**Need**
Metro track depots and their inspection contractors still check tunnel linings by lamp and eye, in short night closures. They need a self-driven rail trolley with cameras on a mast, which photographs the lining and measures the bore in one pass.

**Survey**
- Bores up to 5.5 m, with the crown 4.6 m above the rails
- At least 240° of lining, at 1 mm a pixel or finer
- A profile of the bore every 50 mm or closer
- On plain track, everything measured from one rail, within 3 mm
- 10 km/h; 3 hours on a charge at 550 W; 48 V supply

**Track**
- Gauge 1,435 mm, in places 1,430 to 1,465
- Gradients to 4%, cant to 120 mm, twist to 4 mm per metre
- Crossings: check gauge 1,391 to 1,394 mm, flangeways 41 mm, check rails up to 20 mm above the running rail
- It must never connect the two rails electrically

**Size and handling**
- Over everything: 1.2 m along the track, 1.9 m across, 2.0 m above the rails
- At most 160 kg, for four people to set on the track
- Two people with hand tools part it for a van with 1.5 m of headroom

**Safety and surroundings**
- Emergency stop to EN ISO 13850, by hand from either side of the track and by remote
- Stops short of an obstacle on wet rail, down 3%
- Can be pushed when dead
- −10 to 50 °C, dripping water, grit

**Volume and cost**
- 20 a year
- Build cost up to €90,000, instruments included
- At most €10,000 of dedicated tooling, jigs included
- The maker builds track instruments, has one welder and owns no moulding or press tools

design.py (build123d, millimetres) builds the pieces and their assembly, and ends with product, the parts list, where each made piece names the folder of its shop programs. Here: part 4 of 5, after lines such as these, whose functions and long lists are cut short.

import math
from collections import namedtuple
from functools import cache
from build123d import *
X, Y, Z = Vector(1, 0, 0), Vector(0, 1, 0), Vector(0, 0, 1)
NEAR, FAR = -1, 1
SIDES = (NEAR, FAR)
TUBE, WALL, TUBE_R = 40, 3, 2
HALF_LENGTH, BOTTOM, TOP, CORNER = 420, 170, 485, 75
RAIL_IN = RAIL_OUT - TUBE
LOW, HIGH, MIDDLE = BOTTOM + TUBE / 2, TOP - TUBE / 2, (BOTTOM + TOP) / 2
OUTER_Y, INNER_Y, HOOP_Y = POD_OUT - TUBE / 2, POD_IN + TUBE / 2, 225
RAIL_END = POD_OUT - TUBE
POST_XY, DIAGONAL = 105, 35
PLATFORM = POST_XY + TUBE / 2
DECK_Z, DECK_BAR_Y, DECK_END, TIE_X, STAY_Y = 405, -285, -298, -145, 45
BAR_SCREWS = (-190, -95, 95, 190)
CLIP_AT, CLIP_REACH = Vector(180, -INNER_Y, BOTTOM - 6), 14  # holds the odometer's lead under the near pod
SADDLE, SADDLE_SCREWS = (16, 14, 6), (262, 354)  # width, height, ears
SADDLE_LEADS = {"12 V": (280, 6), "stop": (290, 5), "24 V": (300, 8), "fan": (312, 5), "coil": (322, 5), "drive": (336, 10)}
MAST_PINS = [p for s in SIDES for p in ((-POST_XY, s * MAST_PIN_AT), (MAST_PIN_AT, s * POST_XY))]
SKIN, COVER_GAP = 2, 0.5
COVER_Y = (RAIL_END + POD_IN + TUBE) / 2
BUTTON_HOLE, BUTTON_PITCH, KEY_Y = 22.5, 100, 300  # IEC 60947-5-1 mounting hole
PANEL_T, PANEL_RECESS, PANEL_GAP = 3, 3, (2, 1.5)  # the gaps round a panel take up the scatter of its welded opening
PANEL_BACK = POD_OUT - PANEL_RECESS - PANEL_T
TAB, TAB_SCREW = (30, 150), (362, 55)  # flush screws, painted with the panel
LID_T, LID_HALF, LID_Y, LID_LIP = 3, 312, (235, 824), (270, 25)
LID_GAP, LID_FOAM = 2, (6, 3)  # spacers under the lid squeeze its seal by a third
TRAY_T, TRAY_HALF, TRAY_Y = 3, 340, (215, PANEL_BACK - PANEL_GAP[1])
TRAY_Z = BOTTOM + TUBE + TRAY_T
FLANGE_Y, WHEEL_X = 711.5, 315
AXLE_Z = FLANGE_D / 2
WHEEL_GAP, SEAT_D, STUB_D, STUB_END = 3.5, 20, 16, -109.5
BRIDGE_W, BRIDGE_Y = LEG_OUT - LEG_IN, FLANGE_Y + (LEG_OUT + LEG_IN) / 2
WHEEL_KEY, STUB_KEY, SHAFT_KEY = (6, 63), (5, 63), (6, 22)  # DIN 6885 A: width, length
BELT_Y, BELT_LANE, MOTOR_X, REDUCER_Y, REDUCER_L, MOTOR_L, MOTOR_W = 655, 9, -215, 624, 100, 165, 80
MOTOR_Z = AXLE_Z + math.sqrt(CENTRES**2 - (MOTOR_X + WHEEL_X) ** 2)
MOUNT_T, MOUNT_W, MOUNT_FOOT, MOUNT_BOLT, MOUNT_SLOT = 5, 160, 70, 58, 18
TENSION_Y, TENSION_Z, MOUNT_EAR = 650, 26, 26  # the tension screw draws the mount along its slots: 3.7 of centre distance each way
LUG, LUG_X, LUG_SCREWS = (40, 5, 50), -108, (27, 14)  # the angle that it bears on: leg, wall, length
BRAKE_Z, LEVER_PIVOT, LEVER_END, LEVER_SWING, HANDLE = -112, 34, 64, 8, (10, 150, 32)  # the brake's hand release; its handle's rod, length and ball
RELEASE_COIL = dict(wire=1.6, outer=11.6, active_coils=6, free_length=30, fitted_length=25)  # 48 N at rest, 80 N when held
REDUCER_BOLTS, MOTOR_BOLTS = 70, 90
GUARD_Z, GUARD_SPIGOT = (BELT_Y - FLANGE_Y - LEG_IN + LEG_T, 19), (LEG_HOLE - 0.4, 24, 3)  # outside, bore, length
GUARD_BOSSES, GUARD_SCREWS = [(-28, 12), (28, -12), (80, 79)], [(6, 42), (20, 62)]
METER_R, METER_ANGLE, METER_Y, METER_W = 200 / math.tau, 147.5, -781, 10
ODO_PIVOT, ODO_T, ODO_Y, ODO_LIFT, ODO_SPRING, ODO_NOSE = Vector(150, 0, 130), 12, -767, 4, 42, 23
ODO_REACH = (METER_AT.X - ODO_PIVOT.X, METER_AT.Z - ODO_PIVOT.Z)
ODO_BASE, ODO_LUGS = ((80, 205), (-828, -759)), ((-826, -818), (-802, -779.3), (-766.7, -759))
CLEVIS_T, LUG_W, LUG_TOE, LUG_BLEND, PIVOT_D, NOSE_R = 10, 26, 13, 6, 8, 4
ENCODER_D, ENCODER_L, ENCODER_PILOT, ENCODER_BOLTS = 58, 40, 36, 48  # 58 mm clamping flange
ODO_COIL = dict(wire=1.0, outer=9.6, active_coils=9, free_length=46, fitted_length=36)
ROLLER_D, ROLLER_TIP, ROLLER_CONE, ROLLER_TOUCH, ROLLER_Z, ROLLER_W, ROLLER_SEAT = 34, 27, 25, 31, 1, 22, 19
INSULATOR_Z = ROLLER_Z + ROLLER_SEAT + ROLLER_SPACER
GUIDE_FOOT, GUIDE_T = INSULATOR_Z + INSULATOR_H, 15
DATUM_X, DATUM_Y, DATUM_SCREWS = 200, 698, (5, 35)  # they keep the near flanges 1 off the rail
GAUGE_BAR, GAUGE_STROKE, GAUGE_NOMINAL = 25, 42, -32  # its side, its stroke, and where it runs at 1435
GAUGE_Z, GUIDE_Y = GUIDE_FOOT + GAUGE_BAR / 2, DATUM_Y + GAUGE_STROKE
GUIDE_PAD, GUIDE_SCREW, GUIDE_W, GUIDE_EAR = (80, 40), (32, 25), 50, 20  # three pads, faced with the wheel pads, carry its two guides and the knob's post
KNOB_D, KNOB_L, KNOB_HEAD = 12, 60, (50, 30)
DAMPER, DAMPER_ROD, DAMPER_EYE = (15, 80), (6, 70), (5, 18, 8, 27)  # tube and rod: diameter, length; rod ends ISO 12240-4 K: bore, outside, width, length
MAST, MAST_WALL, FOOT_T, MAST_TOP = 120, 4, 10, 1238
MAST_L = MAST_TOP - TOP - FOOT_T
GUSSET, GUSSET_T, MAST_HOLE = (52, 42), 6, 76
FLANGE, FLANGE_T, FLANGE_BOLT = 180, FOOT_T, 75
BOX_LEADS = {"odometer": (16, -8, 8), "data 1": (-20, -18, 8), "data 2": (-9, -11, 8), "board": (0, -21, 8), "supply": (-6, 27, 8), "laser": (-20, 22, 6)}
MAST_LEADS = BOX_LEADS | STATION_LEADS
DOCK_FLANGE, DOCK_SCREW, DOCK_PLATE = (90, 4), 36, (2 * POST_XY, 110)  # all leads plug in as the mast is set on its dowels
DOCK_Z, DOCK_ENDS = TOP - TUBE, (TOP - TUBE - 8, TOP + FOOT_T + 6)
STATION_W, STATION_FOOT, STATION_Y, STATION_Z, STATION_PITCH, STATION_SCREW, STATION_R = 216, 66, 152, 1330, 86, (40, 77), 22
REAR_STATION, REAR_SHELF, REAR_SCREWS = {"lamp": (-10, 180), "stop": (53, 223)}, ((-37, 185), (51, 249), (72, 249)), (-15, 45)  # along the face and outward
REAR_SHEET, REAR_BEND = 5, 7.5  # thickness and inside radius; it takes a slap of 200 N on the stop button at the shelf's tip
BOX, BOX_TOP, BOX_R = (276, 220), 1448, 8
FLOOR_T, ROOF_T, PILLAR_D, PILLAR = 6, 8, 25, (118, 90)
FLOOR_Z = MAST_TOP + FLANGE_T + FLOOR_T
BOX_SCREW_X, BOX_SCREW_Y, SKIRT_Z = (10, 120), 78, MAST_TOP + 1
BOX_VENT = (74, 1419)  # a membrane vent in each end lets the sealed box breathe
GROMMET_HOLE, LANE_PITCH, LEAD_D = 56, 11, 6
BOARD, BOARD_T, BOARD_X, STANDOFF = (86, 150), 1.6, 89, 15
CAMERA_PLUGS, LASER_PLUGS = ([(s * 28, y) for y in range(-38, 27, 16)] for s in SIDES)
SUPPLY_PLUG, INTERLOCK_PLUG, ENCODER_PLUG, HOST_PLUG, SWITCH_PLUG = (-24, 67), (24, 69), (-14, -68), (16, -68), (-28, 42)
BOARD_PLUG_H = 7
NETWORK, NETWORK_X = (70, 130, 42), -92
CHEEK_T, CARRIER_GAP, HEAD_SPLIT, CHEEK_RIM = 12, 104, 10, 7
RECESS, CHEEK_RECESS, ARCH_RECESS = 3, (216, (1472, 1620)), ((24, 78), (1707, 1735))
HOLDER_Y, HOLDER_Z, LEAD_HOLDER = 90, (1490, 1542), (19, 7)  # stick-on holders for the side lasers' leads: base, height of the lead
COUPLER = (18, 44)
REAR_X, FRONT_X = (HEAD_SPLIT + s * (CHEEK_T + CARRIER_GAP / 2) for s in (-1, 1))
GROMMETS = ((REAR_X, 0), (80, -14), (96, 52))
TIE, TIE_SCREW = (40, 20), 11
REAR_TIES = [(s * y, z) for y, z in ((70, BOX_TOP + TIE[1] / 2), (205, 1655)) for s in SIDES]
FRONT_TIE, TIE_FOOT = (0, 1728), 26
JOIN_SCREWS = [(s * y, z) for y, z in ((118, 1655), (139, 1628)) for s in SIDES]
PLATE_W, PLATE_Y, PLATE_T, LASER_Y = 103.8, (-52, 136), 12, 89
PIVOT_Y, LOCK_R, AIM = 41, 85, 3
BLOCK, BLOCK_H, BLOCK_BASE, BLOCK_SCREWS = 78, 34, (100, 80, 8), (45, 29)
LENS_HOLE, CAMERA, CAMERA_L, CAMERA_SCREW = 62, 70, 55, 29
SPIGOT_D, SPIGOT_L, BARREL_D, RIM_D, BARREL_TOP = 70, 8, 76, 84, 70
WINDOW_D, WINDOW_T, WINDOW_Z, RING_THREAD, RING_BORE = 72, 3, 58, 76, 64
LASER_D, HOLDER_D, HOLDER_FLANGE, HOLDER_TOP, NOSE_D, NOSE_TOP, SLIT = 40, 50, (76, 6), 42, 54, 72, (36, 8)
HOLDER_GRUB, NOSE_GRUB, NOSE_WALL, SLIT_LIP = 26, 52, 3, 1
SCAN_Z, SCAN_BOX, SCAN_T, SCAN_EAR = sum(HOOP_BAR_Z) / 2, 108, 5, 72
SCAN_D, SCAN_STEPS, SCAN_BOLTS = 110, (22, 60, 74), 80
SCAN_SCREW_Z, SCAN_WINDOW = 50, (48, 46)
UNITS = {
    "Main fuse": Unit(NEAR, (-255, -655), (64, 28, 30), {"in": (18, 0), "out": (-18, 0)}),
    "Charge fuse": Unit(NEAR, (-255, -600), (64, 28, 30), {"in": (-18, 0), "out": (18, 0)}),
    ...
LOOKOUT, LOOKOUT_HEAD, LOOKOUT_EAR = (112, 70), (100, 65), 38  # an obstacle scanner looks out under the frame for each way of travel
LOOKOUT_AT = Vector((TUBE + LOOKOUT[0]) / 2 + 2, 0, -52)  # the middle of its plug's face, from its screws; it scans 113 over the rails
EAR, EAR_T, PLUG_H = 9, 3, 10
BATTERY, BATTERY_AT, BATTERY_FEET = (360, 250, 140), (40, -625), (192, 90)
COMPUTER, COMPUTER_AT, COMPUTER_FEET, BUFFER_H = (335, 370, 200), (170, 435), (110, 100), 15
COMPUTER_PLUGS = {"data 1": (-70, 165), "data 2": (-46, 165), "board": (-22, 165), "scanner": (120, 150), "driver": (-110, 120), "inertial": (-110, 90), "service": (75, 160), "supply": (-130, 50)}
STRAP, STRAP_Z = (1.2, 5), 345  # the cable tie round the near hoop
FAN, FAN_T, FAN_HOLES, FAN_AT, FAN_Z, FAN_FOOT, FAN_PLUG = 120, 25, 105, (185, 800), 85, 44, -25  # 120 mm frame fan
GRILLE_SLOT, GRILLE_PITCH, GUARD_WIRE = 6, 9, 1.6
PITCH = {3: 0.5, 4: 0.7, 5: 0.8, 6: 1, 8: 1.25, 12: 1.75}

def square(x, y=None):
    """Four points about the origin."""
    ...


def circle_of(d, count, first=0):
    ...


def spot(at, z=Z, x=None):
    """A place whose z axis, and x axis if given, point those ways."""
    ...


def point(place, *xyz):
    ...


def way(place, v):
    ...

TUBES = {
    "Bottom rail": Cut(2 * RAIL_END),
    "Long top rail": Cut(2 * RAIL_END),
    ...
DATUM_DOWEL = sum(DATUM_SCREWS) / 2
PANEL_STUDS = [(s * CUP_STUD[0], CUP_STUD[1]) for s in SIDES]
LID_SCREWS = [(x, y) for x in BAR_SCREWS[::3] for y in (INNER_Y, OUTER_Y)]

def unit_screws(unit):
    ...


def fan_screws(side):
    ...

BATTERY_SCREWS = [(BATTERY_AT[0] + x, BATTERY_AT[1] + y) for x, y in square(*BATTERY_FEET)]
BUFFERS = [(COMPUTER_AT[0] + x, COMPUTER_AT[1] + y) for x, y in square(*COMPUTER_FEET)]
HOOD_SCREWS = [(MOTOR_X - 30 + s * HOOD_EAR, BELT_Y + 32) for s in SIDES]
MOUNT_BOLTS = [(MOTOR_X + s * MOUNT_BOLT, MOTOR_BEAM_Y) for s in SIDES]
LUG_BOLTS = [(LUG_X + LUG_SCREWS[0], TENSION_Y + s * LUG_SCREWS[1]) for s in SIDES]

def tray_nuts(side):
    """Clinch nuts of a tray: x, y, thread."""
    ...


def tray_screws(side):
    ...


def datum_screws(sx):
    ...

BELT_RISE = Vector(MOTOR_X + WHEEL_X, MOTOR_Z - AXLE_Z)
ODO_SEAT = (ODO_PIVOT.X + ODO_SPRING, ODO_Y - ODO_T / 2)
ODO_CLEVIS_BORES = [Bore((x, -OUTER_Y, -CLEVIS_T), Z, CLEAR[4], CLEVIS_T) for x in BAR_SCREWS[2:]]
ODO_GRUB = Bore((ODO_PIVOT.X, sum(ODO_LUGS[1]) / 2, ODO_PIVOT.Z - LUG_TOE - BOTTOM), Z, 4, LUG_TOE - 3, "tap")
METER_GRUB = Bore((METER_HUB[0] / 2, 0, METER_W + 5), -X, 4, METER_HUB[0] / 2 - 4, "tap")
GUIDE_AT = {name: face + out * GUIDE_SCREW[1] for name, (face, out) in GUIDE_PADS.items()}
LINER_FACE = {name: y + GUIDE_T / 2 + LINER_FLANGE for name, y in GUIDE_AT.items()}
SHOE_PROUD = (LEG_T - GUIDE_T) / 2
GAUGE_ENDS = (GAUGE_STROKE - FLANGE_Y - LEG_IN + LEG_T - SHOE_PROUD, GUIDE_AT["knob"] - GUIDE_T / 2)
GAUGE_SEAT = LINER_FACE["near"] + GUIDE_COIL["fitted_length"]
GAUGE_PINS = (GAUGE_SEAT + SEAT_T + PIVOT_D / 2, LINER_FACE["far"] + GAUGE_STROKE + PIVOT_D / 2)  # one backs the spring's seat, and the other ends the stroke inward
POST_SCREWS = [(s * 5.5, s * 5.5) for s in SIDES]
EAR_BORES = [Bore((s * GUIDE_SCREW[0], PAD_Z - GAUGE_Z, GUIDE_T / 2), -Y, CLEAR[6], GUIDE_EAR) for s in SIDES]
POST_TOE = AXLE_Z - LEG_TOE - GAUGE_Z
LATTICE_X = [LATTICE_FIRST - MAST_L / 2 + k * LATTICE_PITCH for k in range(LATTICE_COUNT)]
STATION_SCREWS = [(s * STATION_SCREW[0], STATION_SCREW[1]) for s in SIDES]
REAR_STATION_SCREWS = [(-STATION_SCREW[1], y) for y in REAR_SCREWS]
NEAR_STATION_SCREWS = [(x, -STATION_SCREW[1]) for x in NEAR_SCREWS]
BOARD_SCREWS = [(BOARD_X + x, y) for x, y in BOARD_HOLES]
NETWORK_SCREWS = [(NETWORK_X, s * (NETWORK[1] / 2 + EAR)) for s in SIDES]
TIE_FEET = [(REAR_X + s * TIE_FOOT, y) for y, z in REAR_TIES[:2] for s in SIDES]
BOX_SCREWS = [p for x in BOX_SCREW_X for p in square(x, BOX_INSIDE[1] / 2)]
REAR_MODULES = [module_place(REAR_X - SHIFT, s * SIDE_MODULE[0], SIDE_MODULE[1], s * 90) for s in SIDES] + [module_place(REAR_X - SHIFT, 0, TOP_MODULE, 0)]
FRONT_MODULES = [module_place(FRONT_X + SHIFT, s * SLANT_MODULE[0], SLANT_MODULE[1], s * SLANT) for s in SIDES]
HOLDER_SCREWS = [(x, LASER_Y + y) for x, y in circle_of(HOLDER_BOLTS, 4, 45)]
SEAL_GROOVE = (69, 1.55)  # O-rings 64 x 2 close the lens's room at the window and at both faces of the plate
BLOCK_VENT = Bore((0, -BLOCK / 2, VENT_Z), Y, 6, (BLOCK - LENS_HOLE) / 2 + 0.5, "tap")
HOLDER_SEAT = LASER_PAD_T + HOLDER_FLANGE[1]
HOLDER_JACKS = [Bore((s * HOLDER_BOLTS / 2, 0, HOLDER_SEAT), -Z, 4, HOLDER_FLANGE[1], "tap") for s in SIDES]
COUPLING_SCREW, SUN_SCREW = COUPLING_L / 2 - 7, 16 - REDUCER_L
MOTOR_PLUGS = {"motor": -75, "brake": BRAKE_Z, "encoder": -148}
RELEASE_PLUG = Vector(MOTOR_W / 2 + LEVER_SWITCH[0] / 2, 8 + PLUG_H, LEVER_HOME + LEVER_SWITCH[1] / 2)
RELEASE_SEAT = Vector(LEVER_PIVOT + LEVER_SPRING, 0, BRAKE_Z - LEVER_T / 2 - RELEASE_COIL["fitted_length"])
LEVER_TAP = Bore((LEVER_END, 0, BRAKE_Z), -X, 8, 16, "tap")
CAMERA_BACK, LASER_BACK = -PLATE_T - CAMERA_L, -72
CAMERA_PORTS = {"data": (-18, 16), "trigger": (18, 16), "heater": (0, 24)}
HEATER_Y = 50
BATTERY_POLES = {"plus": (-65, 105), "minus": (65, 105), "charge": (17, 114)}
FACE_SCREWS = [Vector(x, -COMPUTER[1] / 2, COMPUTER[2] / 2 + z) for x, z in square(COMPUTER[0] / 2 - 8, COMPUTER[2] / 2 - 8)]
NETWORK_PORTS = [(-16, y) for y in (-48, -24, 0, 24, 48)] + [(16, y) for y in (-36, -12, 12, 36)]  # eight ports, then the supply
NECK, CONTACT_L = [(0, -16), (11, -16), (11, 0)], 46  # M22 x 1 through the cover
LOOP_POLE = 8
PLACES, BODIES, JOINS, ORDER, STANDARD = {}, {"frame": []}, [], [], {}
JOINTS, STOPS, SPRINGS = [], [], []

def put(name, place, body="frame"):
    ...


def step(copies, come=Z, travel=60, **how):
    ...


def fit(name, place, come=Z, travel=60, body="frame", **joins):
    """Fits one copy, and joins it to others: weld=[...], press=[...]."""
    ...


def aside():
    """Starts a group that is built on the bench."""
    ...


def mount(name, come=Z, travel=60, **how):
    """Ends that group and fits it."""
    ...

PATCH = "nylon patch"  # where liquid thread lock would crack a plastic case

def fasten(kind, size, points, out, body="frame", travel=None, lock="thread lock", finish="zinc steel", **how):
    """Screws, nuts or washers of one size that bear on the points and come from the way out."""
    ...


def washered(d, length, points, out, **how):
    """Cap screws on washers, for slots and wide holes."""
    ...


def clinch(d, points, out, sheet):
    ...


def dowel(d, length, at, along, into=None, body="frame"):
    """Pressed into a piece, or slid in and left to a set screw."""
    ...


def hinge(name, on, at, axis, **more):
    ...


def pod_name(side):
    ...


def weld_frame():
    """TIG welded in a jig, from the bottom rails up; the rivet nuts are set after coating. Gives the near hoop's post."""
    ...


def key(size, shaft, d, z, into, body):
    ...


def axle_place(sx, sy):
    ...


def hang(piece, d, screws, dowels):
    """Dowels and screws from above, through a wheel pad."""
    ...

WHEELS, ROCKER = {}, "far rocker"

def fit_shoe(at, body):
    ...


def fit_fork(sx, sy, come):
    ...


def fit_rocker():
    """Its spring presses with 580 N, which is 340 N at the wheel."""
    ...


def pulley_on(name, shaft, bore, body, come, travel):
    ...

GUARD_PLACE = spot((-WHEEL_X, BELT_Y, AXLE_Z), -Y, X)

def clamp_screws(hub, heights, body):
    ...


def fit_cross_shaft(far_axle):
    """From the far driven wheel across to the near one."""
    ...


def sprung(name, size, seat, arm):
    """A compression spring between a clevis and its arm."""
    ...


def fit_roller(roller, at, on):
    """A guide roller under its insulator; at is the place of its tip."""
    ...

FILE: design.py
GAUGE, GUIDE_KNOB, KNOB_IN = "gauge bar", "guide knob", -360 * GAUGE_STROKE / PITCH[KNOB_D]
DATUM_ROLLERS = {-1: "near rear guide roller", 1: "near front guide roller"}


def guide_place(which):
    return spot((0, GUIDE_AT[which] + GUIDE_T / 2, GAUGE_Z), -Y, X)


def screw_up(which):
    fasten("Cap screw", (6, 30), [point(guide_place(which), *b.at) - Z * GUIDE_EAR for b in EAR_BORES], -Z, travel=60)


def slide_on(which, come):
    """A guide with its liner, over the bar's end. Gives the liner."""
    aside()
    guide = fit("Bar guide", guide_place(which))
    liner = fit("Bar liner", guide_place(which), Y, 20, glue=[guide])
    mount(which + " bar guide", come, 160)
    return liner


def fit_guide():
    """The knob pushes the bar back before the trolley is set on the rails, and is backed off once it stands there."""
    on_bar = lambda y: Vector(0, y, GAUGE_Z)
    aside()
    bar = fit("Gauge bar", Pos(on_bar(0)), body=GAUGE)
    dowel(PIVOT_D, 40, on_bar(GAUGE_PINS[0]) - X * 20, X, bar, GAUGE)
    fit("Spring seat", spot(on_bar(GAUGE_SEAT), Y, X), -Y, 300, GAUGE)
    spring = fit("Guide spring", spot(on_bar(LINER_FACE["near"]), Y), -Y, 300)
    SPRINGS.append({"copy": spring, "from": ["frame", on_bar(LINER_FACE["near"])], "to": [GAUGE, on_bar(GAUGE_SEAT)]})
    slide_on("near", -Y)
    post = spot(on_bar(GAUGE_ENDS[0] - GUIDE_T), Y, -X)
    fit("Shoe post", post, -Y, 20, GAUGE)
    fasten("Cap screw", (6, 30), [(x, post.position.Y, GAUGE_Z + z) for x, z in POST_SCREWS], -Y, GAUGE)
    fit_shoe(post * Pos(0, POST_TOE, -SHOE_PROUD), GAUGE)
    liner = slide_on("far", Y)
    pin = dowel(PIVOT_D, 40, on_bar(GAUGE_PINS[1]) - X * 20, X, bar, GAUGE)
    fit("Roller insulator", Pos(0, GUIDE_Y, INSULATOR_Z), -Z, 20, GAUGE)
    fasten("Cap screw", (8, 40), [(0, GUIDE_Y, GUIDE_FOOT + GAUGE_BAR)], Z, GAUGE)
    JOINTS.append({"name": GAUGE, "type": "slide", "on": "frame", "moves": GAUGE, "at": on_bar(GUIDE_AT["far"]), "axis": Y, "range": [-GAUGE_STROKE, 0]})
    fit_roller("far guide roller", Pos(0, GUIDE_Y, ROLLER_Z), GAUGE)
    mount("sprung guide", -Z, 200)
    screw_up("near")
    screw_up("far")
    width = DAMPER_EYE[2]
    fixed, moving = (on_bar(y) - X * (GUIDE_W + width) / 2 for y in (GUIDE_AT["near"], GAUGE_ENDS[0] - GUIDE_T / 2))
    step([put("Guide damper", spot(fixed, -Y, X)), put("Damper rod", spot(moving, Y, X), GAUGE)], -X, 30)
    for eye, body in ((fixed, "frame"), (moving, GAUGE)):
        fasten("Cap screw", (DAMPER_EYE[0], 16), [eye - X * width / 2], -X, body)
    nut = fit("Knob post", guide_place("knob"), Y, 100)
    screw_up("knob")
    knob = fit("Guide knob", spot(on_bar(GAUGE_ENDS[1]), -Y), Y, GUIDE_T + 5, GUIDE_KNOB)
    JOINTS.append({"name": GUIDE_KNOB, "type": "screw", "on": "frame", "moves": GUIDE_KNOB, "at": on_bar(GAUGE_ENDS[1]), "axis": Y, "pitch": PITCH[KNOB_D], "range": [KNOB_IN, 360 * math.ceil(GUIDE_T / PITCH[KNOB_D])], "after": {GAUGE: -GAUGE_STROKE}, "comes_out": True})
    STOPS.extend([{"joint": GAUGE, "at": -GAUGE_STROKE, "between": [pin, liner]}, {"joint": GAUGE, "at": 0, "between": [bar, nut]}, {"joint": GUIDE_KNOB, "at": KNOB_IN, "between": [knob, bar]}])


def fit_datum(sx):
    x = sx * DATUM_X
    aside()
    post = fit("Datum post", spot((x + GUIDE_T / 2, -DATUM_Y, 0), -X, -Y))
    fasten("Set screw", (8, 30), [(x, -DATUM_Y, GUIDE_FOOT - 15)], -Z)
    fit("Roller insulator", Pos(x, -DATUM_Y, INSULATOR_Z), -Z, 20)
    fit_roller(DATUM_ROLLERS[sx], Pos(x, -DATUM_Y, ROLLER_Z), "frame")
    mount(DATUM_ROLLERS[sx] + " on its post", -Z, 200)
    hang(post, 8, datum_screws(sx), [(x, -DATUM_Y - DATUM_DOWEL)])


ODO_PLACE = spot(ODO_PIVOT + Y * ODO_Y, -Y, X)
ENCODER_PLACE = ODO_PLACE * Pos(*ODO_REACH)


def fit_odometer():
    arm, wheel = "odometer arm", "measuring wheel"
    aside()
    fork = fit("Odometer clevis", Pos(0, 0, BOTTOM))
    sprung("Odometer spring", ODO_COIL, ODO_SEAT, arm)
    aside()
    lever = fit("Odometer arm", ODO_PLACE, body=arm)
    fit("Pivot bush", ODO_PLACE, Y, 20, arm, press=[lever])
    step([put("Odometer encoder", ENCODER_PLACE, arm), put("Encoder shaft", ENCODER_PLACE, wheel)], Y, 40)
    fasten("Countersunk screw", (3, 16), [point(ENCODER_PLACE, *p, ODO_T) for p in circle_of(ENCODER_BOLTS, 3, 60)], -Y, arm)
    hub = ENCODER_PLACE * Pos(0, 0, ODO_Y - METER_Y)
    disc = fit("Measuring wheel", hub, -Y, 25, wheel)
    fasten("Set screw", (4, 6), [point(hub, 4.5 + 6, 0, METER_GRUB.at[2])], X, wheel)
    mount(arm, -Z, 50)
    dowel(PIVOT_D, 65, ODO_PIVOT + Y * (ODO_LUGS[2][1] - 65), Y)
    fasten("Set screw", (4, 6), [(*ODO_GRUB.at[:2], ODO_PIVOT.Z - PIVOT_D / 2 - 6)], -Z, travel=15)
    mount("odometer", path=[-X * 20, -Z * 120])
    fasten("Cap screw", (4, 20), [Vector(b.at) + Z * BOTTOM for b in ODO_CLEVIS_BORES], -Z)
    fit("Cable clip", Pos(CLIP_AT), -Z, 20)
    fasten("Button screw", (4, 12), [(CLIP_AT.X - CLIP_REACH, CLIP_AT.Y, BOTTOM - SKIN)], -Z)
    hinge(arm, "frame", ODO_PLACE.position, -Y, range=[0, ODO_LIFT])
    hinge(wheel, arm, hub.position, Y)
    STOPS.extend([{"joint": arm, "at": 0, "between": [disc, WHEELS[1, NEAR][2]]}, {"joint": arm, "at": ODO_LIFT, "between": [lever, fork]}])


COMPUTER_PLACE = Pos(*COMPUTER_AT, TRAY_Z + BUFFER_H)


def fan_place(side):
    return spot((side * FAN_AT[0], side * (FAN_AT[1] - SKIN), TRAY_Z + FAN_Z), Y * -side, -X)


def fit_tray(side):
    """Built on the bench, and slid in through the pod's face."""
    under = TRAY_Z - TRAY_T
    aside()
    sheet = fit("Battery tray" if side == NEAR else "Computer tray", Pos(0, 0, under))
    for size in sorted({n[2] for n in tray_nuts(side)}):
        clinch(size, [(x, y, under) for x, y, d in tray_nuts(side) if d == size], -Z, sheet)
    clinch(6, [(*p, TRAY_Z) for p in tray_screws(side)], Z, sheet)
    units = {name: u for name, u in UNITS.items() if u.side == side}
    step([put(name, Pos(*u.at, TRAY_Z)) for name, u in units.items()], Z, 20)
    fasten("Cap screw", (4, 10), [(*p, TRAY_Z + EAR_T) for u in units.values() for p in unit_screws(u)], Z, lock=PATCH)
    aside()
    bracket, fan = fit("Fan bracket", spot((side * FAN_AT[0], side * FAN_AT[1], TRAY_Z), Z, X * side)), fan_place(side)
    clinch(4, [point(fan, *p, -SKIN) for p in square(FAN_HOLES / 2)], Y * side, bracket)
    fit("Fan", fan, Y * -side)
    fit("Fan guard", fan * Pos(0, 0, FAN_T), Y * -side)
    fasten("Cap screw", (4, 35), [point(fan, *p, FAN_T + GUARD_WIRE) for p in square(FAN_HOLES / 2)], Y * -side)
    mount(pod_name(side) + " fan", Z, 20)
    fasten("Cap screw", (4, 10), [(*p, TRAY_Z + SKIN) for p in fan_screws(side)], Z, lock=PATCH)
    if side == NEAR:
        fit("Battery", Pos(*BATTERY_AT, TRAY_Z), Z, 20)
        washered(6, 16, [(*p, TRAY_Z + 4) for p in BATTERY_SCREWS], Z, lock=PATCH)
    else:
        aside()
        step([put("Computer", COMPUTER_PLACE), put("Computer connector panel", COMPUTER_PLACE)])
        fasten("Button screw", (4, 12), [point(COMPUTER_PLACE, *p) for p in FACE_SCREWS], -Y)
        step([put("Rubber buffer", Pos(*p, TRAY_Z)) for p in BUFFERS], -Z, 15)
        mount("computer", Z, 20)
        fasten("Button screw", (5, 10), [(*p, under) for p in BUFFERS], -Z)
        fit("Tension lug", spot((LUG_X, TENSION_Y, TRAY_Z), Z, -Y), Z, 20)
        fasten("Cap screw", (6, 16), [(*p, TRAY_Z + LUG[1]) for p in LUG_BOLTS], Z)
    mount(pod_name(side) + " tray", path=[Z * 9, Y * side * 700])
    fasten("Cap screw", (6, 12), [(*p, under - WALL) for p in tray_screws(side)], -Z, travel=TUBE + 20)
    step([put("Cable saddle", spot((-PLATFORM, side * POST_XY, MIDDLE), -X, Z))], path=[-X * 75, -Z * 250])
    fasten("Cap screw", (4, 16), [(-PLATFORM - SADDLE[2], side * POST_XY, z) for z in SADDLE_SCREWS], -X, travel=HALF_LENGTH - POST_XY)


REDUCER_PLACE = spot((MOTOR_X, REDUCER_Y, MOTOR_Z), Y, -X)
MOTOR_PLACE = REDUCER_PLACE * Pos(0, 0, -REDUCER_L)


def fit_drive():
    aside()
    fit("Motor mount", Pos(MOTOR_X, REDUCER_Y, TRAY_Z))
    sun, carrier = put("Reducer input", REDUCER_PLACE, "motor rotor"), put("Reducer output", REDUCER_PLACE, "reducer output")
    step([put("Reducer", REDUCER_PLACE), sun, carrier], -Y)
    fasten("Button screw", (6, 16), [point(REDUCER_PLACE, *p, MOUNT_T) for p in circle_of(REDUCER_BOLTS, 4, 45)], Y)
    motor, rotor, lever = put("Servo motor", MOTOR_PLACE), put("Motor rotor", MOTOR_PLACE, "motor rotor"), put("Brake lever", MOTOR_PLACE, "brake release")
    spring = put("Release spring", MOTOR_PLACE * Pos(RELEASE_SEAT))
    step([motor, rotor, lever, spring], -Y)
    JOINS.append([sun, rotor, "clamp"])
    clamp_screws(REDUCER_PLACE, [SUN_SCREW], "motor rotor")
    fasten("Cap screw", (6, 20), [point(MOTOR_PLACE, *p, -8) for p in circle_of(MOTOR_BOLTS, 4, 45)], -Y)
    key(SHAFT_KEY, REDUCER_PLACE, SEAT_D, BELT_Y - REDUCER_Y, carrier, "reducer output")
    pulley_on("Motor pulley", REDUCER_PLACE * Pos(0, 0, BELT_Y - REDUCER_Y), SEAT_D, "reducer output", Y, 50)
    mount("drive", path=[Z * 45, Y * 500])
    aside()
    shell = fit("Belt guard", GUARD_PLACE)
    for p in GUARD_BOSSES:
        fit("Heat-set insert", GUARD_PLACE * Pos(*p, GUARD_Z[1]), -Y, 10, press=[shell])
    mount("belt guard", -Y, 120)
    fasten("Button screw", (4, 12), [point(GUARD_PLACE, *p, GUARD_Z[0] + WALL) for p in GUARD_SCREWS], -Y, travel=60)
    pulley_on("Axle pulley", axle_place(-1, FAR) * Pos(0, 0, BELT_Y - FLANGE_Y), STUB_D, "travel", -Y, 80)
    # The belts hang from the motor's pulley through the tray, and slide on to the axle's from its open side
    for s in (FAR, NEAR):
        step([put("Belt", spot((-WHEEL_X, BELT_Y + s * BELT_LANE, AXLE_Z), Y, (BELT_RISE.X, 0, BELT_RISE.Y)))], in_place="threaded")
    washered(6, 40, [(LUG_X + LUG[1], TENSION_Y, TRAY_Z + TENSION_Z)], X)
    washered(8, 25, [(*p, TRAY_Z + MOUNT_T) for p in MOUNT_BOLTS], Z)
    step([put("Pulley hood", GUARD_PLACE)], path=[Y * 40, Z * 300])
    fasten("Cap screw", (4, 10), [(*p, TRAY_Z + WALL) for p in HOOD_SCREWS], Z, lock=PATCH)
    fit("Guard cover", GUARD_PLACE, -Y, 120)
    fasten("Button screw", (4, 8), [point(GUARD_PLACE, *p, GUARD_Z[1] + SKIN) for p in GUARD_BOSSES], -Y)
    fit("Brake handle", spot(point(MOTOR_PLACE, *LEVER_TAP.at), -X), -X, HANDLE[1] + 20, "brake release")
    hinge("brake release", "frame", point(MOTOR_PLACE, LEVER_PIVOT, 0, BRAKE_Z), Z, range=[0, LEVER_SWING], holds_by="hand")
    seat = point(MOTOR_PLACE, *RELEASE_SEAT)
    SPRINGS.append({"copy": spring, "from": ["frame", seat], "to": ["brake release", seat + Y * RELEASE_COIL["fitted_length"]]})
    STOPS.extend({"joint": "brake release", "at": a, "between": [lever, motor]} for a in (0, LEVER_SWING))
    hinge("reducer output", "frame", REDUCER_PLACE.position, Y)
    hinge("motor rotor", "frame", MOTOR_PLACE.position, Y)


# From the middle of the trolley outward
CONTROLS = {
    NEAR: [("Isolator knob", "Isolator"), ("Charge socket", "Charge jack"), ("Stop button", "Stop contacts")],
    FAR: [("Service socket", "Service jack"), ("Reset button", "Reset contacts"), ("Stop button", "Stop contacts")],
}


def control_place(side, outer):
    return spot((SKIN - HALF_LENGTH, side * (COVER_Y + outer * BUTTON_PITCH), MIDDLE), -X, Y)


KEY_PLACE = spot((SKIN - HALF_LENGTH, KEY_Y, MIDDLE), -X, Y)


def fit_controls():
    """Buttons, sockets and the lasers' key switch in the covers at -x."""
    devices = [(names, control_place(side, outer)) for side in SIDES for outer, names in enumerate(CONTROLS[side], -1)]
    for (head, back), at in devices + [(("Key switch", "Key contacts"), KEY_PLACE)]:
        fit(head, at * Pos(0, 0, SKIN), -X, 20)
        step([put(back, at)], path=[X * 125, Z * 220])


def fit_face(side):
    out, at = Y * side, spot((0, side * PANEL_BACK, MIDDLE), Y * side, X * -side)
    aside()
    panel = fit("Face panel", at)
    studs = [put("Clinch stud", spot(point(at, *p, PANEL_T), -out)) for p in PANEL_STUDS]
    step(studs, out, 15)
    JOINS.extend([stud, panel, "press"] for stud in studs)
    fit("Grip cup", at, -out, 15)
    fasten("Lock nut", (4,), [point(at, *p, -WALL) for p in PANEL_STUDS], -out, travel=10)
    mount(pod_name(side) + " face", out)
    fasten("Countersunk screw", (4, 16), [point(at, *p, PANEL_T) for p in square(*TAB_SCREW)], out, finish=SILVER)


def lookout_place(sx):
    return spot((sx * POST_XY, 0, BOTTOM), -Z, X * sx)


def fit_lookout(sx):
    fit("Obstacle scanner", lookout_place(sx), -Z, 70)
    fasten("Cap screw", (4, 16), [point(lookout_place(sx), 0, s * LOOKOUT_EAR, EAR_T) for s in SIDES], -Z)


SCANNER_PLACE = spot((HALF_LENGTH + SCAN_BOX + 2 * SCAN_T, 0, SCAN_Z), X, Y)


def fit_scanner():
    flange = spot((HALF_LENGTH, 0, SCAN_Z), X, Y)
    aside()
    first = fit("Scanner flange", flange)
    box = fit("Scanner tube", spot(point(flange, 0, 0, SCAN_T + SCAN_BOX / 2), -Y, X), X, weld=[first])
    fit("Scanner seat", SCANNER_PLACE * Pos(0, 0, -SCAN_T), X, weld=[box])
    step([put(name, SCANNER_PLACE) for name in ("Scanner", "Scanner window", "Scanner cap")] + [put("Scanner rotor", SCANNER_PLACE, "scanner rotor")], X)
    JOINS.extend([["Scanner window-1", other, "glue"] for other in ("Scanner-1", "Scanner cap-1")])  # sealed by the scanner's maker
    fasten("Cap screw", (5, 12), [point(SCANNER_PLACE, *p, -SCAN_T) for p in circle_of(SCAN_BOLTS, 3, 90)], -X)
    mount("scanner", X)
    washered(5, 16, [point(flange, *p, SCAN_T) for p in square(SCAN_EAR, SCAN_SCREW_Z)], X)
    hinge("scanner rotor", "frame", point(SCANNER_PLACE, 0, 0, SCAN_STEPS[0]), X)


def fit_mast():
    """With its four screws out, mast and head lift off as one, and their leads part at the foot."""
    foot_top = TOP + FOOT_T
    fit("Mast socket", Pos(0, 0, DOCK_Z))
    fasten("Cap screw", (4, 16), [(*p, DOCK_Z + DOCK_FLANGE[1]) for p in square(DOCK_SCREW)], Z)
    aside()
    foot = fit("Mast foot", Pos(0, 0, TOP))
    mast = fit("Mast", spot((0, 0, foot_top + MAST_L / 2), X, Z), weld=[foot])
    for a in range(0, 360, 90):
        for s in SIDES:
            at = Rot(0, 0, a) * spot((MAST / 2, s * (MAST - GUSSET_T) / 2 + GUSSET_T / 2, foot_top), -Y, X)
            fit("Gusset", at, way(at, X), 20, weld=[foot, mast])
    flange = fit("Mast flange", Pos(0, 0, MAST_TOP), weld=[mast])
    for s in SIDES:
        dowel(8, 20, (s * POST_XY, 0, foot_top - 18), Z, foot)
    step([put("Mast guide pin", Pos(*p, TOP)) for p in MAST_PINS], -Z, 15)
    fit("Mast plug", Pos(0, 0, TOP), -Z, 30)
    fasten("Cap screw", (4, 12), [(*p, TOP - DOCK_FLANGE[1]) for p in square(DOCK_SCREW)], -Z)
    fit("Mast grommet", Pos(0, 0, MAST_TOP), Z, 20, press=[flange])
    mount("mast", Z, 50)
    fasten("Cap screw", (8, 30), [(*p, foot_top) for p in square(POST_XY)], Z)


STATION = {"stop": ("Stop button", "Stop contacts"), "aerial": ("Aerial", "Aerial base"), "lamp": ("Beacon", "Beacon base")}
TO_REAR = Rot(0, 0, 90)
TO_NEAR = Rot(0, 0, 180)
NEAR_PLACE = TO_NEAR * Pos(0, STATION_Y, STATION_Z - WALL)


def station_place(which):
    return Pos((list(STATION).index(which) - 1) * STATION_PITCH, STATION_Y, STATION_Z - WALL)


def rear_place(which):
    return TO_REAR * Pos(*REAR_STATION[which], STATION_Z - REAR_SHEET)


def fit_station(bracket, t, turn, places, screws):
    """A stop button on it stands at hand height; the near bracket has only a beacon."""
    aside()
    fit(bracket, turn * Pos(0, 0, MAST_TOP))
    for which, at in places.items():
        head, back = STATION[which]
        fit(head, at * Pos(0, 0, t), Z, 20)
        fit(back, at, -Z, 20)
    mount(bracket.lower() + " with its devices", way(turn, Y), 90)
    fasten("Cap screw", (5, 12), [(*p, MAST_TOP - t) for p in screws], -Z)


BOARD_PLACE = Pos(BOARD_X, 0, FLOOR_Z + STANDOFF)


def fit_box_floor():
    fit("Box floor", Pos(0, 0, FLOOR_Z - FLOOR_T))
    fasten("Cap screw", (8, 16), [(*p, FLOOR_Z) for p in square(FLANGE_BOLT)], Z)
    fit("Network switch", Pos(NETWORK_X, 0, FLOOR_Z))
    fasten("Cap screw", (4, 10), [(*p, FLOOR_Z + EAR_T) for p in NETWORK_SCREWS], Z, lock=PATCH)
    step([put("Standoff", Pos(*p, FLOOR_Z)) for p in BOARD_SCREWS], Z, 10)
    fit("Trigger board", BOARD_PLACE)
    fasten("Button screw", (3, 8), [(*p, FLOOR_Z + STANDOFF + BOARD_T) for p in BOARD_SCREWS], Z)


MODULES = dict(zip(("near side aim", "far side aim", "crown aim", "near haunch aim", "far haunch aim"), REAR_MODULES + FRONT_MODULES))


def fit_module(body):
    """Built and focused on the bench; it goes in along x, with its pivot dowels."""
    at, cap = MODULES[body], body.replace("aim", "cap")
    out = way(at, Z)
    on = lambda points, z: [point(at, *p, z) for p in points]
    aside()
    base = fit("Module plate", at, body=body)
    fit("Lens seal", at * Pos(0, 0, SEAL_GROOVE[1] - 1 - PLATE_T), -out, 10, body)
    fit("Camera", at, -out, 20, body)
    fasten("Countersunk screw", (4, 20), on(square(CAMERA_SCREW), 0), out, body)
    fit("Lens seal", at * Pos(0, 0, 1 - SEAL_GROOVE[1]), out, 10, body)
    fit("Lens", at, out, 30, body)
    aside()
    housing = fit("Lens block", at, body=body)
    fit("Lens barrel", at, out, 15, body, press=[housing])
    fit("Lens seal", at * Pos(0, 0, WINDOW_Z - SEAL_GROOVE[1] + 1), out, 20, body)
    fit("Camera window", at * Pos(0, 0, WINDOW_Z), out, 20, body)
    fit("Window ring", at, out, 15, body)
    fit("Vent plug", spot(point(at, *BLOCK_VENT.at), way(at, -Y)), way(at, -Y), 10, body)
    mount(body + " lens housing", out)
    fasten("Cap screw", (4, 16), on(square(*BLOCK_SCREWS), BLOCK_BASE[2]), out, body)
    laser = at * Pos(0, LASER_Y)
    fit("Laser holder", laser, out, 20, body)
    fasten("Cap screw", (4, 16), on(HOLDER_SCREWS, HOLDER_SEAT), out, body)
    fasten("Set screw", (4, 6), [point(laser, *b.at) for b in HOLDER_JACKS], out, body)
    fit("Laser", laser, -out, 90, body)
    grub = LASER_D / 2 - 0.02 + 6
    for s in SIDES:
        fasten("Set screw", (4, 6), [point(laser, s * grub, 0, HOLDER_GRUB)], way(at, X * s), body)
    aside()
    nose = fit("Laser nose", laser, body=body)
    fit("Line lens", laser * Pos(0, 0, NOSE_TOP - NOSE_WALL), -out, 30, body, glue=[nose])
    mount(body + " laser nose", out, 30)
    fasten("Set screw", (4, 6), [point(laser, 0, grub, NOSE_GRUB)], way(at, Y), body)
    fit("Heater", at * Pos(0, HEATER_Y, -PLATE_T), -out, 10, body, glue=[base])
    for s in SIDES:
        dowel(5, 20, point(at, s * (PLATE_W / 2 - 10), PIVOT_Y, -PLATE_T / 2), way(at, X * s), base, body)
    fit("Lens cap", at * Pos(0, 0, BARREL_TOP), out, 10, cap)
    JOINTS.append({"name": cap, "type": "slide", "on": body, "moves": cap, "at": point(at, 0, 0, BARREL_TOP), "axis": out, "range": [0, 30], "loose": True})
    return body


Carrier = namedtuple("Carrier", "inner outer middle outward modules ties")

CARRIERS = Carrier("Inner cheek", "Rear cheek", REAR_X, -1, list(MODULES)[:3], REAR_TIES), Carrier("Inner arch", "Front arch", FRONT_X, 1, list(MODULES)[3:], [FRONT_TIE])


def cheek_place(carrier, s):
    return spot((carrier.middle + s * CARRIER_GAP / 2, 0, BOX_TOP), X * s, Y * s)


def tie_screws(carrier, s):
    x = carrier.middle + s * (CARRIER_GAP / 2 + CHEEK_T)
    fasten("Countersunk screw", (6, 25), [(x, y + k * TIE_SCREW, z) for y, z in carrier.ties for k in SIDES], X * s)


def fill_carrier(carrier):
    """Modules between two cheeks; the lock screws pass through the outer one."""
    out = X * carrier.outward
    for body in carrier.modules:
        fit_module(body)
        mount(body + " module", out, 130)
    outer = fit(carrier.outer, cheek_place(carrier, carrier.outward), out, 20)
    tie_screws(carrier, carrier.outward)
    for body in carrier.modules:
        at = MODULES[body]
        locks = fasten("Button screw", (5, 20), [point(at, 0, PIVOT_Y + s * LOCK_R, -PLATE_T / 2) + out * (PLATE_W / 2 + CHEEK_T) for s in SIDES], out, body)
        hinge(body, "frame", point(at, 0, PIVOT_Y, -PLATE_T / 2), X, range=[-AIM, AIM], holds_by=[locks[0], outer])
        STOPS.extend({"joint": body, "at": s * AIM, "between": [locks[0], outer]} for s in SIDES)


def fit_head():
    """Built on the bench outward from its two inner plates, screwed to the roof, and set on the box's floor."""
    aside()
    for carrier in CARRIERS:
        aside()
        inner = fit(carrier.inner, cheek_place(carrier, -carrier.outward))
        if carrier.outward < 0:
            for y, z in [(s * HOLDER_Y, z) for s in SIDES for z in HOLDER_Z]:
                fit("Lead holder", spot((HEAD_SPLIT - RECESS, y, z), X, Y), X, 10, glue=[inner])
        step([put("Carrier tie", Pos(carrier.middle, y, z)) for y, z in carrier.ties], X * carrier.outward, 20)
        tie_screws(carrier, -carrier.outward)
        mount(carrier.inner.lower() + " with ties", X, 30)
    fasten("Cap screw", (6, 20), [(HEAD_SPLIT - CHEEK_T, y, z) for y, z in JOIN_SCREWS], -X)
    for carrier in CARRIERS:
        fill_carrier(carrier)
    aside()
    roof = fit("Box roof", Pos(0, 0, BOX_TOP - ROOF_T))
    fit("Roof seal", Pos(0, 0, BOX_TOP - ROOF_T), -Z, 10, glue=[roof])
    step([put("Pillar", Pos(*p, FLOOR_Z)) for p in square(*PILLAR)], -Z)
    fasten("Countersunk screw", (8, 20), [(*p, BOX_TOP) for p in square(*PILLAR)], Z)
    for k, p in enumerate(GROMMETS):
        fit("Arch grommet" if k else "Cheek grommet", Pos(*p, BOX_TOP - ROOF_T), Z, 20, press=[roof])
    mount("roof", -Z, 30)
    fasten("Cap screw", (6, 25), [(*p, BOX_TOP - ROOF_T) for p in TIE_FEET], -Z)
    mount("head", Z, 100)
    fasten("Cap screw", (8, 20), [(*p, FLOOR_Z - FLOOR_T) for p in square(*PILLAR)], -Z)


def coupler_run(side):
    """A side laser's lead leaves the inner cheek at the first point, and bends down into its lane at the second; its coupler lies between them."""
    x, y = GROMMETS[1 if side == NEAR else 2]
    start, end = Vector(HEAD_SPLIT - RECESS + LEAD_HOLDER[1], side * 30, HOLDER_Z[0] + 18), Vector(x, y - LANE_PITCH, BOX_TOP + 20)
    along = (end - start).normalized()
    return start, end, spot(end - along * (COUPLER[1] / 2 + 10), along)


def close_up(hoop):
    for s in SIDES:
        fit("Lead coupler", coupler_run(s)[2], Y * s, 20)
    strap = put("Cable tie", Pos(HALF_LENGTH - TUBE / 2, -HOOP_Y, STRAP_Z))
    step([strap], in_place="tied")
    JOINS.append([strap, hoop, "tie"])
    for s in SIDES:
        aside()
        skin = fit("Box cover", spot((0, 0, SKIRT_Z), Z, X * s))
        fit("Seam strip", spot((0, 0, 0), Z, X * s), Y * -s, 10, glue=[skin])
        vent = Vector(s * BOX[0] / 2, s * BOX_VENT[0], BOX_VENT[1])
        clinch(6, [vent - X * s * SKIN], X * -s, skin)
        fit("Vent plug", spot(vent, X * s), X * s, 10)
        mount(f"box cover {'front' if s > 0 else 'rear'}", X * s, 160)
    for s in SIDES:
        fasten("Button screw", (3, 8), [(s * BOX[0] / 2, k * BOX_SCREW_Y, BOX_TOP - ROOF_T / 2) for k in SIDES], X * s)
        fasten("Button screw", (3, 8), [(x, s * BOX[1] / 2, BOX_TOP - ROOF_T / 2) for x, y in BOX_SCREWS if y * s > 0], Y * s)
    fit("Deck", Pos(0, 0, DECK_Z), Z, 100)
    fasten("Button screw", (4, 12), [(x, SKIN - RAIL_END, HIGH) for x in BAR_SCREWS], Y)
    aside()
    under = TOP + LID_GAP
    lid = fit("Lid", Pos(0, 0, under))
    fit("Lid seal", Pos(0, 0, under), -Z, 10, glue=[lid])
    for p in LID_SCREWS:
        fit("Lid spacer", Pos(*p, under), -Z, 10, glue=[lid])
    mount("lid", Z, 40)
    fasten("Button screw", (4, 16), [(*p, under + LID_T) for p in LID_SCREWS], Z)


def assemble():
    hoop = weld_frame()
    fit_controls()
    far_axle = fit_fork(-1, FAR, -Z)
    fit_rocker()
    fit_guide()
    fit_tray(FAR)
    fit_drive()
    fit_cross_shaft(far_axle)
    fit_fork(1, NEAR, -Z)
    hinge("near idler", "frame", (WHEEL_X, -BRIDGE_Y, AXLE_Z), Y)
    fit_odometer()
    for sx in SIDES:
        fit_datum(sx)
        fit_lookout(sx)
    fit_tray(NEAR)
    for side in SIDES:
        fit_face(side)
    fit_scanner()
    fit_mast()
    fit_box_floor()
    fit_head()
    close_up(hoop)
    fit_station("Station bracket", WALL, Location(), {which: station_place(which) for which in STATION}, STATION_SCREWS)
    fit_station("Rear bracket", REAR_SHEET, TO_REAR, {which: rear_place(which) for which in REAR_STATION}, REAR_STATION_SCREWS)
    fit_station("Near bracket", WALL, TO_NEAR, {"lamp": NEAR_PLACE}, NEAR_STATION_SCREWS)


# ---------------------------------------------------------------- Cables
RED, DARK, DATA, PALE = "#b01c1c rubber", "black rubber", "#2a78d0 plastic", "#a9abad rubber"
Port = namedtuple("Port", "at out body straight", defaults=(Z, "frame", None))


def plug(name, which, straight=None):
    u = UNITS[name]
    return Port(Vector(*u.at, TRAY_Z) + Vector(*u.plugs[which], u.size[2] + PLUG_H), straight=straight)


def port(place, xyz, out, body="frame"):
    return Port(point(place, *xyz), way(place, out), body)


class Grip(Vector):
    """A point on a straight run where a grommet, saddle, clip or tie holds the cable."""


def cable(d, finish, start, by, end):
    """From port to port by way of the points; it leaves each plug and grip straight, and bends at three diameters or more."""
    points = [start.at, start.at + start.out * (start.straight or 5 * d), *(p if isinstance(p, Vector) else Vector(p) for p in by), end.at + end.out * (end.straight or 5 * d), end.at]
    through = [[start.body, start.at, start.out]]
    for a, b, c in zip(points, points[1:], points[2:]):
        u, v = (b - a).normalized(), (c - b).normalized()
        if isinstance(b, Grip):
            through.append(["frame", Vector(b), u])
            continue
        room = min((p - b).length - 9 if isinstance(p, Grip) else (p - b).length * (0.95 if p is points[0] or p is points[-1] else 0.49) for p in (a, c))
        reach = min(room, max(4 * d, 16 * d * math.tan(math.radians(u.get_angle(v)) / 2)))
        body = start.body if a is points[0] else end.body if c is points[-1] else "frame"
        through += [[body, b - u * reach, u], [body, b + v * reach, v]]
    return {"d": d, "finish": finish, "through": through + [[end.body, end.at, -end.out]]}


def across(lead):
    """From the near pod to the far one, under the saddles on the two mast posts at -x."""
    z, d = SADDLE_LEADS[lead]
    x, clear = -PLATFORM - d / 2, PLATFORM + 40
    return [(x, -clear, z), *(Grip(x, s * POST_XY, z) for s in SIDES), (x, clear, z)]


def to_the_mast(lead, low):
    """Its place under the mast's socket, which it comes up to from that height."""
    return Port(Vector(*MAST_LEADS[lead][:2], DOCK_ENDS[0]), -Z, straight=DOCK_ENDS[0] - low)


def up_the_mast(lead, finish, by, end):
    """From the mast's plug through the flange's grommet into the box, or out of the top diamond to the station."""
    x, y, d = MAST_LEADS[lead]
    diamond = TOP + FOOT_T + MAST_L / 2 + LATTICE_X[-1]
    way_up = [Grip(x, y, MAST_TOP + FLANGE_T / 2), (x, y, FLOOR_Z + 90)] if lead in BOX_LEADS else [(x, y, diamond), (x / 2, MAST / 2, diamond + 22)]
    return cable(d, finish, Port(Vector(x, y, DOCK_ENDS[1])), way_up + by, end)


def hank(turns=7):
    """Spare length of the scanner's lead, hung round the near diagonal."""
    centre, long, wide = Vector(140, -175, 445), X.rotate(Axis.Z, 27), Y.rotate(Axis.Z, 27)
    points = []
    for k in range(8 * turns):
        c, s, n = math.cos(math.tau * k / 8), math.sin(math.tau * k / 8), (k - 2) / 8 - (turns - 1) / 2
        points.append(centre + long * (154 + 3 * n) * c + wide * n * (8 + 2 * c) + Z * (20 * c + s * (78 + (8 - 9 * c) * n if s > 0 else 135 + 5 * n)))
    return points


def flat_coil(turns=6):
    """Spare length of the odometer's lead, lying on the battery tray against the near hoop."""
    return [Vector(302, -308, TRAY_Z + 12 + 1.5 * k) + Y.rotate(Axis.Z, 45 * k + 90) * 95 for k in range(8 * turns - 4)]


def odometer_way():
    """Through its clip under the pod, round its coil, up the hoop's post through the tie, and under the diagonal to the mast."""
    d = MAST_LEADS["odometer"][2]
    x, z = HALF_LENGTH - TUBE - d / 2, TOP - TUBE - d / 2 - 1
    under = [CLIP_AT - Y * 90, Grip(CLIP_AT), CLIP_AT + Y * 90, (135, -175, 165), (135, -175, 240), (190, -240, 226)]
    over = [(x, -HOOP_Y, 298), Grip(x, -HOOP_Y, STRAP_Z + STRAP[1] / 2), (x, -HOOP_Y, z), (RAIL_IN, -HOOP_Y, z), (200, -147, z), (160, -55, 395)]
    return under + flat_coil() + over


def base_cables():
    battery = {pole: Port(Vector(BATTERY_AT[0] - BATTERY[0] / 2 - PLUG_H, BATTERY_AT[1] + y, TRAY_Z + z), -X) for pole, (y, z) in BATTERY_POLES.items()}
    panel = lambda side, outer, x=0: port(control_place(side, outer), (x, 0, -CONTACT_L - PLUG_H), -Z)
    fan = lambda side: port(fan_place(side), (FAN / 2 + PLUG_H, FAN_PLUG, FAN_T / 2), X)
    motor = {name: port(MOTOR_PLACE, (0, MOTOR_W / 2 + PLUG_H, z), Y) for name, z in MOTOR_PLUGS.items()}
    computer = {name: port(COMPUTER_PLACE, (x, -COMPUTER[1] / 2 - PLUG_H, z), -Y) for name, (x, z) in COMPUTER_PLUGS.items()}
    switch = [Port(Vector(NETWORK_X + x, y, FLOOR_Z + NETWORK[2] + PLUG_H)) for x, y in NETWORK_PORTS]
    board = lambda at: port(BOARD_PLACE, (*at, BOARD_T + BOARD_PLUG_H), Z)
    lookout = lambda sx: port(lookout_place(sx), LOOKOUT_AT - Z * PLUG_H, -Z)
    station = lambda which, pole=0: port(station_place(which), (pole * LOOP_POLE, 0, -CONTACT_L - PLUG_H), -Z)
    rear = lambda which, pole=1: port(rear_place(which), (pole * LOOP_POLE, 0, -CONTACT_L - PLUG_H), -Z)
    near_lamp = port(NEAR_PLACE, (LOOP_POLE, 0, -CONTACT_L - PLUG_H), -Z)
    bus, relay, fused, driver = (lambda which, straight=None, name=name: plug(name, which, straight) for name in ("Bus block", "Safety relay", "Fuse terminal", "Servo driver"))
    return switch, board, [
        cable(8, RED, battery["plus"], [], plug("Main fuse", "in")),
        cable(8, RED, plug("Main fuse", "out", 60), [], panel(NEAR, -1, -13)),
        cable(8, RED, panel(NEAR, -1, 13)._replace(straight=34), [], bus("plus", 64)),
        cable(8, DARK, battery["minus"], [], bus("minus", 55)),
        cable(6, DARK, panel(NEAR, 0), [], plug("Charge fuse", "in")),
        cable(6, DARK, plug("Charge fuse", "out", 60), [], battery["charge"]),
        cable(10, DARK, bus("drive", 65), [], plug("Contactor", "in")),
        cable(8, DARK, bus("24", 50), [], plug("Converter 24 V", "in")),
        cable(6, DARK, bus("12"), [(-120, -470, 300), (20, -460, 300)], plug("Converter 12 V", "in")),
        cable(10, DARK, plug("Contactor", "out", 58), [*across("drive"), (-175, 250, 352), (-160, 400, 345)], driver("supply")),
        cable(8, DARK, plug("Converter 24 V", "out"), [(-120, -260, 305), *across("24 V")], fused("24 in")),
        cable(6, DARK, plug("Converter 12 V", "out"), [(-20, -280, 288), (-128, -215, 280), *across("12 V"), (-80, 200, 290)], fused("12 in")),
        cable(5, DARK, fan(NEAR), [(-285, -730, 352), (-290, -420, 352), (-170, -240, 322), *across("fan")], fused("near fan")),
        cable(5, PALE, plug("Contactor", "coil"), [(-230, -230, 312), *across("coil"), (-200, 200, 328)], relay("coil")),
        cable(5, PALE, panel(NEAR, 1, LOOP_POLE), [(-305, -680, 350), (-300, -250, 350), (-210, -190, 320), *across("stop"), (-220, 175, 305)], relay("near stop")),
        cable(5, PALE, port(KEY_PLACE, (0, 0, -CONTACT_L - PLUG_H), -Z), [], relay("key")),
        cable(5, PALE, lookout(1), [(42, 0, 257), (20, 150, 250), (-150, 190, 255), (-225, 215, 345)], relay("ahead", 45)),
        cable(5, PALE, lookout(-1), [(-42, 0, 257), (-42, 145, 238), (-160, 180, 243), (-255, 205, 352)], relay("astern", 55)),
        cable(6, DARK, driver("resistor"), [(-40, 680, 300)], plug("Braking resistor", "in", 50)),
        cable(5, PALE, plug("Radio stop", "bus", 45), [], driver("radio")),
        cable(5, PALE, panel(FAR, 1, -LOOP_POLE), [(-300, 680, 350), (-290, 400, 345)], relay("far stop")),
        cable(5, PALE, panel(FAR, 0), [(-312, 590, 362), (-300, 380, 362), (-290, 302, 355)], relay("reset")),
        cable(5, DARK, fused("relay"), [(-190, 290, 325)], relay("supply")),
        cable(5, PALE, plug("Radio stop", "out"), [(-170, 335, 315)], relay("radio")),
        cable(5, PALE, relay("driver"), [(-180, 350, 372), (-80, 420, 360)], driver("stop")),
        cable(5, DARK, fan(FAR), [(-22, 785, 325), (-22, 345, 325)], fused("far fan")),
        cable(10, DARK, motor["motor"], [(-130, 500, 370)], driver("motor")),
        cable(5, DARK, motor["brake"], [(-185, 440, 400), (-130, 540, 395)], driver("brake")),
        cable(6, DARK, motor["encoder"], [(-180, 420, 420), (-130, 570, 415)], driver("encoder")),
        cable(5, PALE, port(MOTOR_PLACE, RELEASE_PLUG, Y), [], relay("release")),
        cable(8, DARK, fused("computer"), [(-12, 280, 315), (-15, 200, 285)], computer["supply"]),
        cable(4, DARK, plug("Inertial unit", "out"), [(-14, 620, 285), (-8, 330, 285), (-8, 215, 322)], computer["inertial"]),
        cable(6, PALE, driver("bus"), [(-10, 430, 348), (-10, 210, 348)], computer["driver"]),
        cable(6, DATA, panel(FAR, -1), [(-278, 500, 332), (-280, 400, 400), (-270, 190, 400), (-90, 180, 395), (20, 170, 310), (235, 195, 290)], computer["service"]),
        cable(10, DARK, port(SCANNER_PLACE, (0, 0, -PLUG_H), -Z), [(330, 0, SCAN_Z), (300, -110, 370), *hank(), (270, -40, 390), (288, 120, 378)], computer["scanner"]),
        cable(8, DARK, port(ENCODER_PLACE, (-14, 0, -ENCODER_L - PLUG_H), -Z, "odometer arm"), odometer_way(), to_the_mast("odometer", 390)),
        cable(8, DATA, computer["data 1"], [(35, 140, 380)], to_the_mast("data 1", 360)),
        cable(8, DATA, computer["data 2"], [(52, 135, 392)], to_the_mast("data 2", 380)),
        cable(8, DATA, computer["board"], [(66, 150, 408), (55, 70, 404)], to_the_mast("board", 400)),
        cable(8, DARK, fused("head"), [(-50, 160, 335)], to_the_mast("supply", 345)),
        cable(6, PALE, relay("laser"), [(-200, 215, 372), (-60, 150, 365)], to_the_mast("laser", 365)),
        cable(5, PALE, relay("stop", 80), [(-66, 145, 383)], to_the_mast("stop", 383)),
        cable(5, PALE, relay("lamp", 95), [(-56, 150, 398)], to_the_mast("lamp", 398)),
        cable(6, DARK, plug("Radio stop", "aerial", 50), [(-30, 200, 310), (12, 100, 320)], to_the_mast("aerial", 330)),
        up_the_mast("odometer", DARK, [], board(ENCODER_PLUG)),
        up_the_mast("data 1", DATA, [], switch[5]),
        up_the_mast("data 2", DATA, [], switch[6]),
        up_the_mast("board", DATA, [(70, -50, FLOOR_Z + 105)], board(HOST_PLUG)),
        up_the_mast("supply", DARK, [], board(SUPPLY_PLUG)),
        up_the_mast("laser", PALE, [(70, 76, FLOOR_Z + 110)], board(INTERLOCK_PLUG)),
        up_the_mast("stop", DARK, [], station("stop", 1)),
        up_the_mast("aerial", DARK, [], station("aerial")),
        up_the_mast("lamp", DARK, [(28, 132, 1230)], station("lamp", 1)),
        cable(5, DARK, station("stop", -1), [], rear("stop")),
        cable(5, DARK, station("lamp", -1)._replace(straight=36), [(20, 180, 1235), (-130, 180, 1235), (-180, 90, 1235)], rear("lamp")._replace(straight=36)),
        cable(5, DARK, rear("lamp", -1)._replace(straight=36), [(-180, -110, 1235), (-130, -STATION_Y, 1235)], near_lamp._replace(straight=36)),
        cable(5, DARK, board(SWITCH_PLUG), [(0, 70, FLOOR_Z + 70)], switch[-1]),
    ]


def through_the_cheek(side, laser):
    """A side laser's lead goes through the inner cheek's window and its holder to its coupler. Gives it, and the port and lane from which it goes on."""
    start, end, coupler = coupler_run(side)
    held = Vector(start.X, side * HOLDER_Y, HOLDER_Z[0])
    ends = [port(coupler, (0, 0, s * COUPLER[1] / 2), Z * s) for s in SIDES]
    first, second = (p._replace(straight=(corner - p.at).length) for p, corner in zip(ends, (start, end)))
    return cable(LEAD_D, PALE, laser, [held + Y * side * 70 + Z * 14, held + Y * side * 28, Grip(held), held - Y * side * 14], first), second, Vector(end.X, end.Y, BOX_TOP)


def harness():
    """Each module has three leads, each in a lane of its own in a grommet, and a short one to its heater."""
    switch, board, cables = base_cables()
    lanes = {"near side aim": (0, -1, 0), "crown aim": (0, 0, 1), "far side aim": (0, 1, 4), "near haunch aim": (1, 0, 2), "far haunch aim": (2, 0, 3)}
    for body, (grommet, row, k) in lanes.items():
        at, (x, y) = MODULES[body], GROMMETS[grommet]
        back = {name: port(at, (*p, CAMERA_BACK - 6), -Z, body) for name, p in CAMERA_PORTS.items()}
        back["laser"] = port(at, (0, LASER_Y, LASER_BACK - 6), -Z, body)
        for name, finish, drop, end in (("data", PALE, 55, switch[k]), ("laser", PALE, 36, board(LASER_PLUGS[k])), ("trigger", DARK, 46, board(CAMERA_PLUGS[k]))):
            lane = Vector(x + LANE_PITCH * (back[name].at.X - at.position.X) / CAMERA_PORTS["trigger"][0], y + LANE_PITCH * row, BOX_TOP)
            start, above = back[name], [lane + Z * (50 if name == "laser" else 75)]
            if name == "laser" and row:
                lead, start, lane = through_the_cheek(row, start)
                cables, above = cables + [lead], []
            cables.append(cable(LEAD_D, finish, start, [*above, Grip(lane - Z * ROOF_T / 2), lane - Z * drop], end))
        cables.append(cable(3, DARK, back["heater"], [point(at, 0, HEATER_Y, CAMERA_BACK - 21)], port(at, (0, HEATER_Y, -PLATE_T - 6), -Z, body)))
        cables[-1]["through"] = [[body, *rest] for _, *rest in cables[-1]["through"]]
    return cables


# ---------------------------------------------------------------- Materials, finishes and bought parts
TUBE_ALLOY, SHEET_ALLOY, STAINLESS = "aluminium 6061-T6", "aluminium 5052-H32", "stainless steel 303"
SILVER, ANODISED, BLUE = "#b9babd paint", "#d2d2d0 anodised aluminium", "#1c2a55 anodised aluminium"
MADE = [
    (TUBE_ALLOY, SILVER, [*TUBES, "Elbow", "Post plug", "Wheel pad", "Rocker pad", "Guide pad", "Dock plate", "Deck ledge", "Panel tab", "Panel stop"]),
    (SHEET_ALLOY, SILVER, ["Side cover", "Control cover", "Middle cover", "Face panel"]),
    (SHEET_ALLOY, "#d3d5da paint", ["Deck", "Box cover", "Station bracket", "Rear bracket", "Near bracket"]),
    (SHEET_ALLOY, "#eeeeee paint", ["Lid"]),
    (SHEET_ALLOY, ANODISED, ["Battery tray", "Computer tray", "Fan bracket", "Guard cover"]),
    (TUBE_ALLOY, "#cfcfcc paint", ["Mast", "Mast foot", "Gusset", "Mast flange", "Scanner tube", "Scanner flange", "Scanner seat"]),
    (TUBE_ALLOY, ANODISED, ["Odometer clevis", "Odometer arm", "Measuring wheel", "Gauge bar", "Bar guide", "Knob post", "Shoe post", "Spring seat", "Datum post", "Pivot block", "Tension lug", "Box floor", "Box roof", "Pillar", "Inner cheek", "Rear cheek", "Inner arch", "Front arch", "Carrier tie", "Module plate", "Lens block", "Lens barrel", "Window ring", "Laser holder"]),
    (TUBE_ALLOY, BLUE, ["Leg", "Inner leg", "Bridge", "Rocker"]),
    (TUBE_ALLOY, "#1b1c1e anodised aluminium", ["Laser nose", "Roller spacer"]),
    (STAINLESS, "stainless steel", ["Idle axle", "Drive axle", "Wheel spacer", "Spring cup"]),
    ("mild steel S235", "zinc steel", ["Motor mount"]),
    ("stainless steel 304", "stainless steel", ["Cross shaft", "Shaft end"]),
    ("stainless spring steel 301", "stainless steel", ["Odometer spring", "Guide spring", "Rocker spring"]),
    ("PA6", "#ece6d6 plastic", ["Wheel core"]),
    ("TPU", "#d2ad12 plastic", ["Tyre"]),
    ("stainless steel 420", "stainless steel", ["Guide roller"]),
    ("PA12", "#8e8f90 plastic", ["Grip cup", "Belt guard", "Pulley hood", "Cable saddle"]),
    ("PA12", "#1b1c1e plastic", ["Check shoe", "Bar liner"]),
    ("FR4", "green", ["Trigger board"]),
]


def thread(d, pitch, start, end, male=False):
    return {"male": male, "d": d, "pitch": pitch, "from": Vector(start), "to": Vector(end)}


def taps(bores):
    return [thread(b.d, PITCH[b.d], b.at, Vector(b.at) + b.along * b.depth) for b in bores if b.kind == "tap"]


def bought(what, material, finish, grams, threads=()):
    return {"bought": what, "material": material, "finish": finish, "grams": grams, **({"threads": list(threads)} if threads else {})}
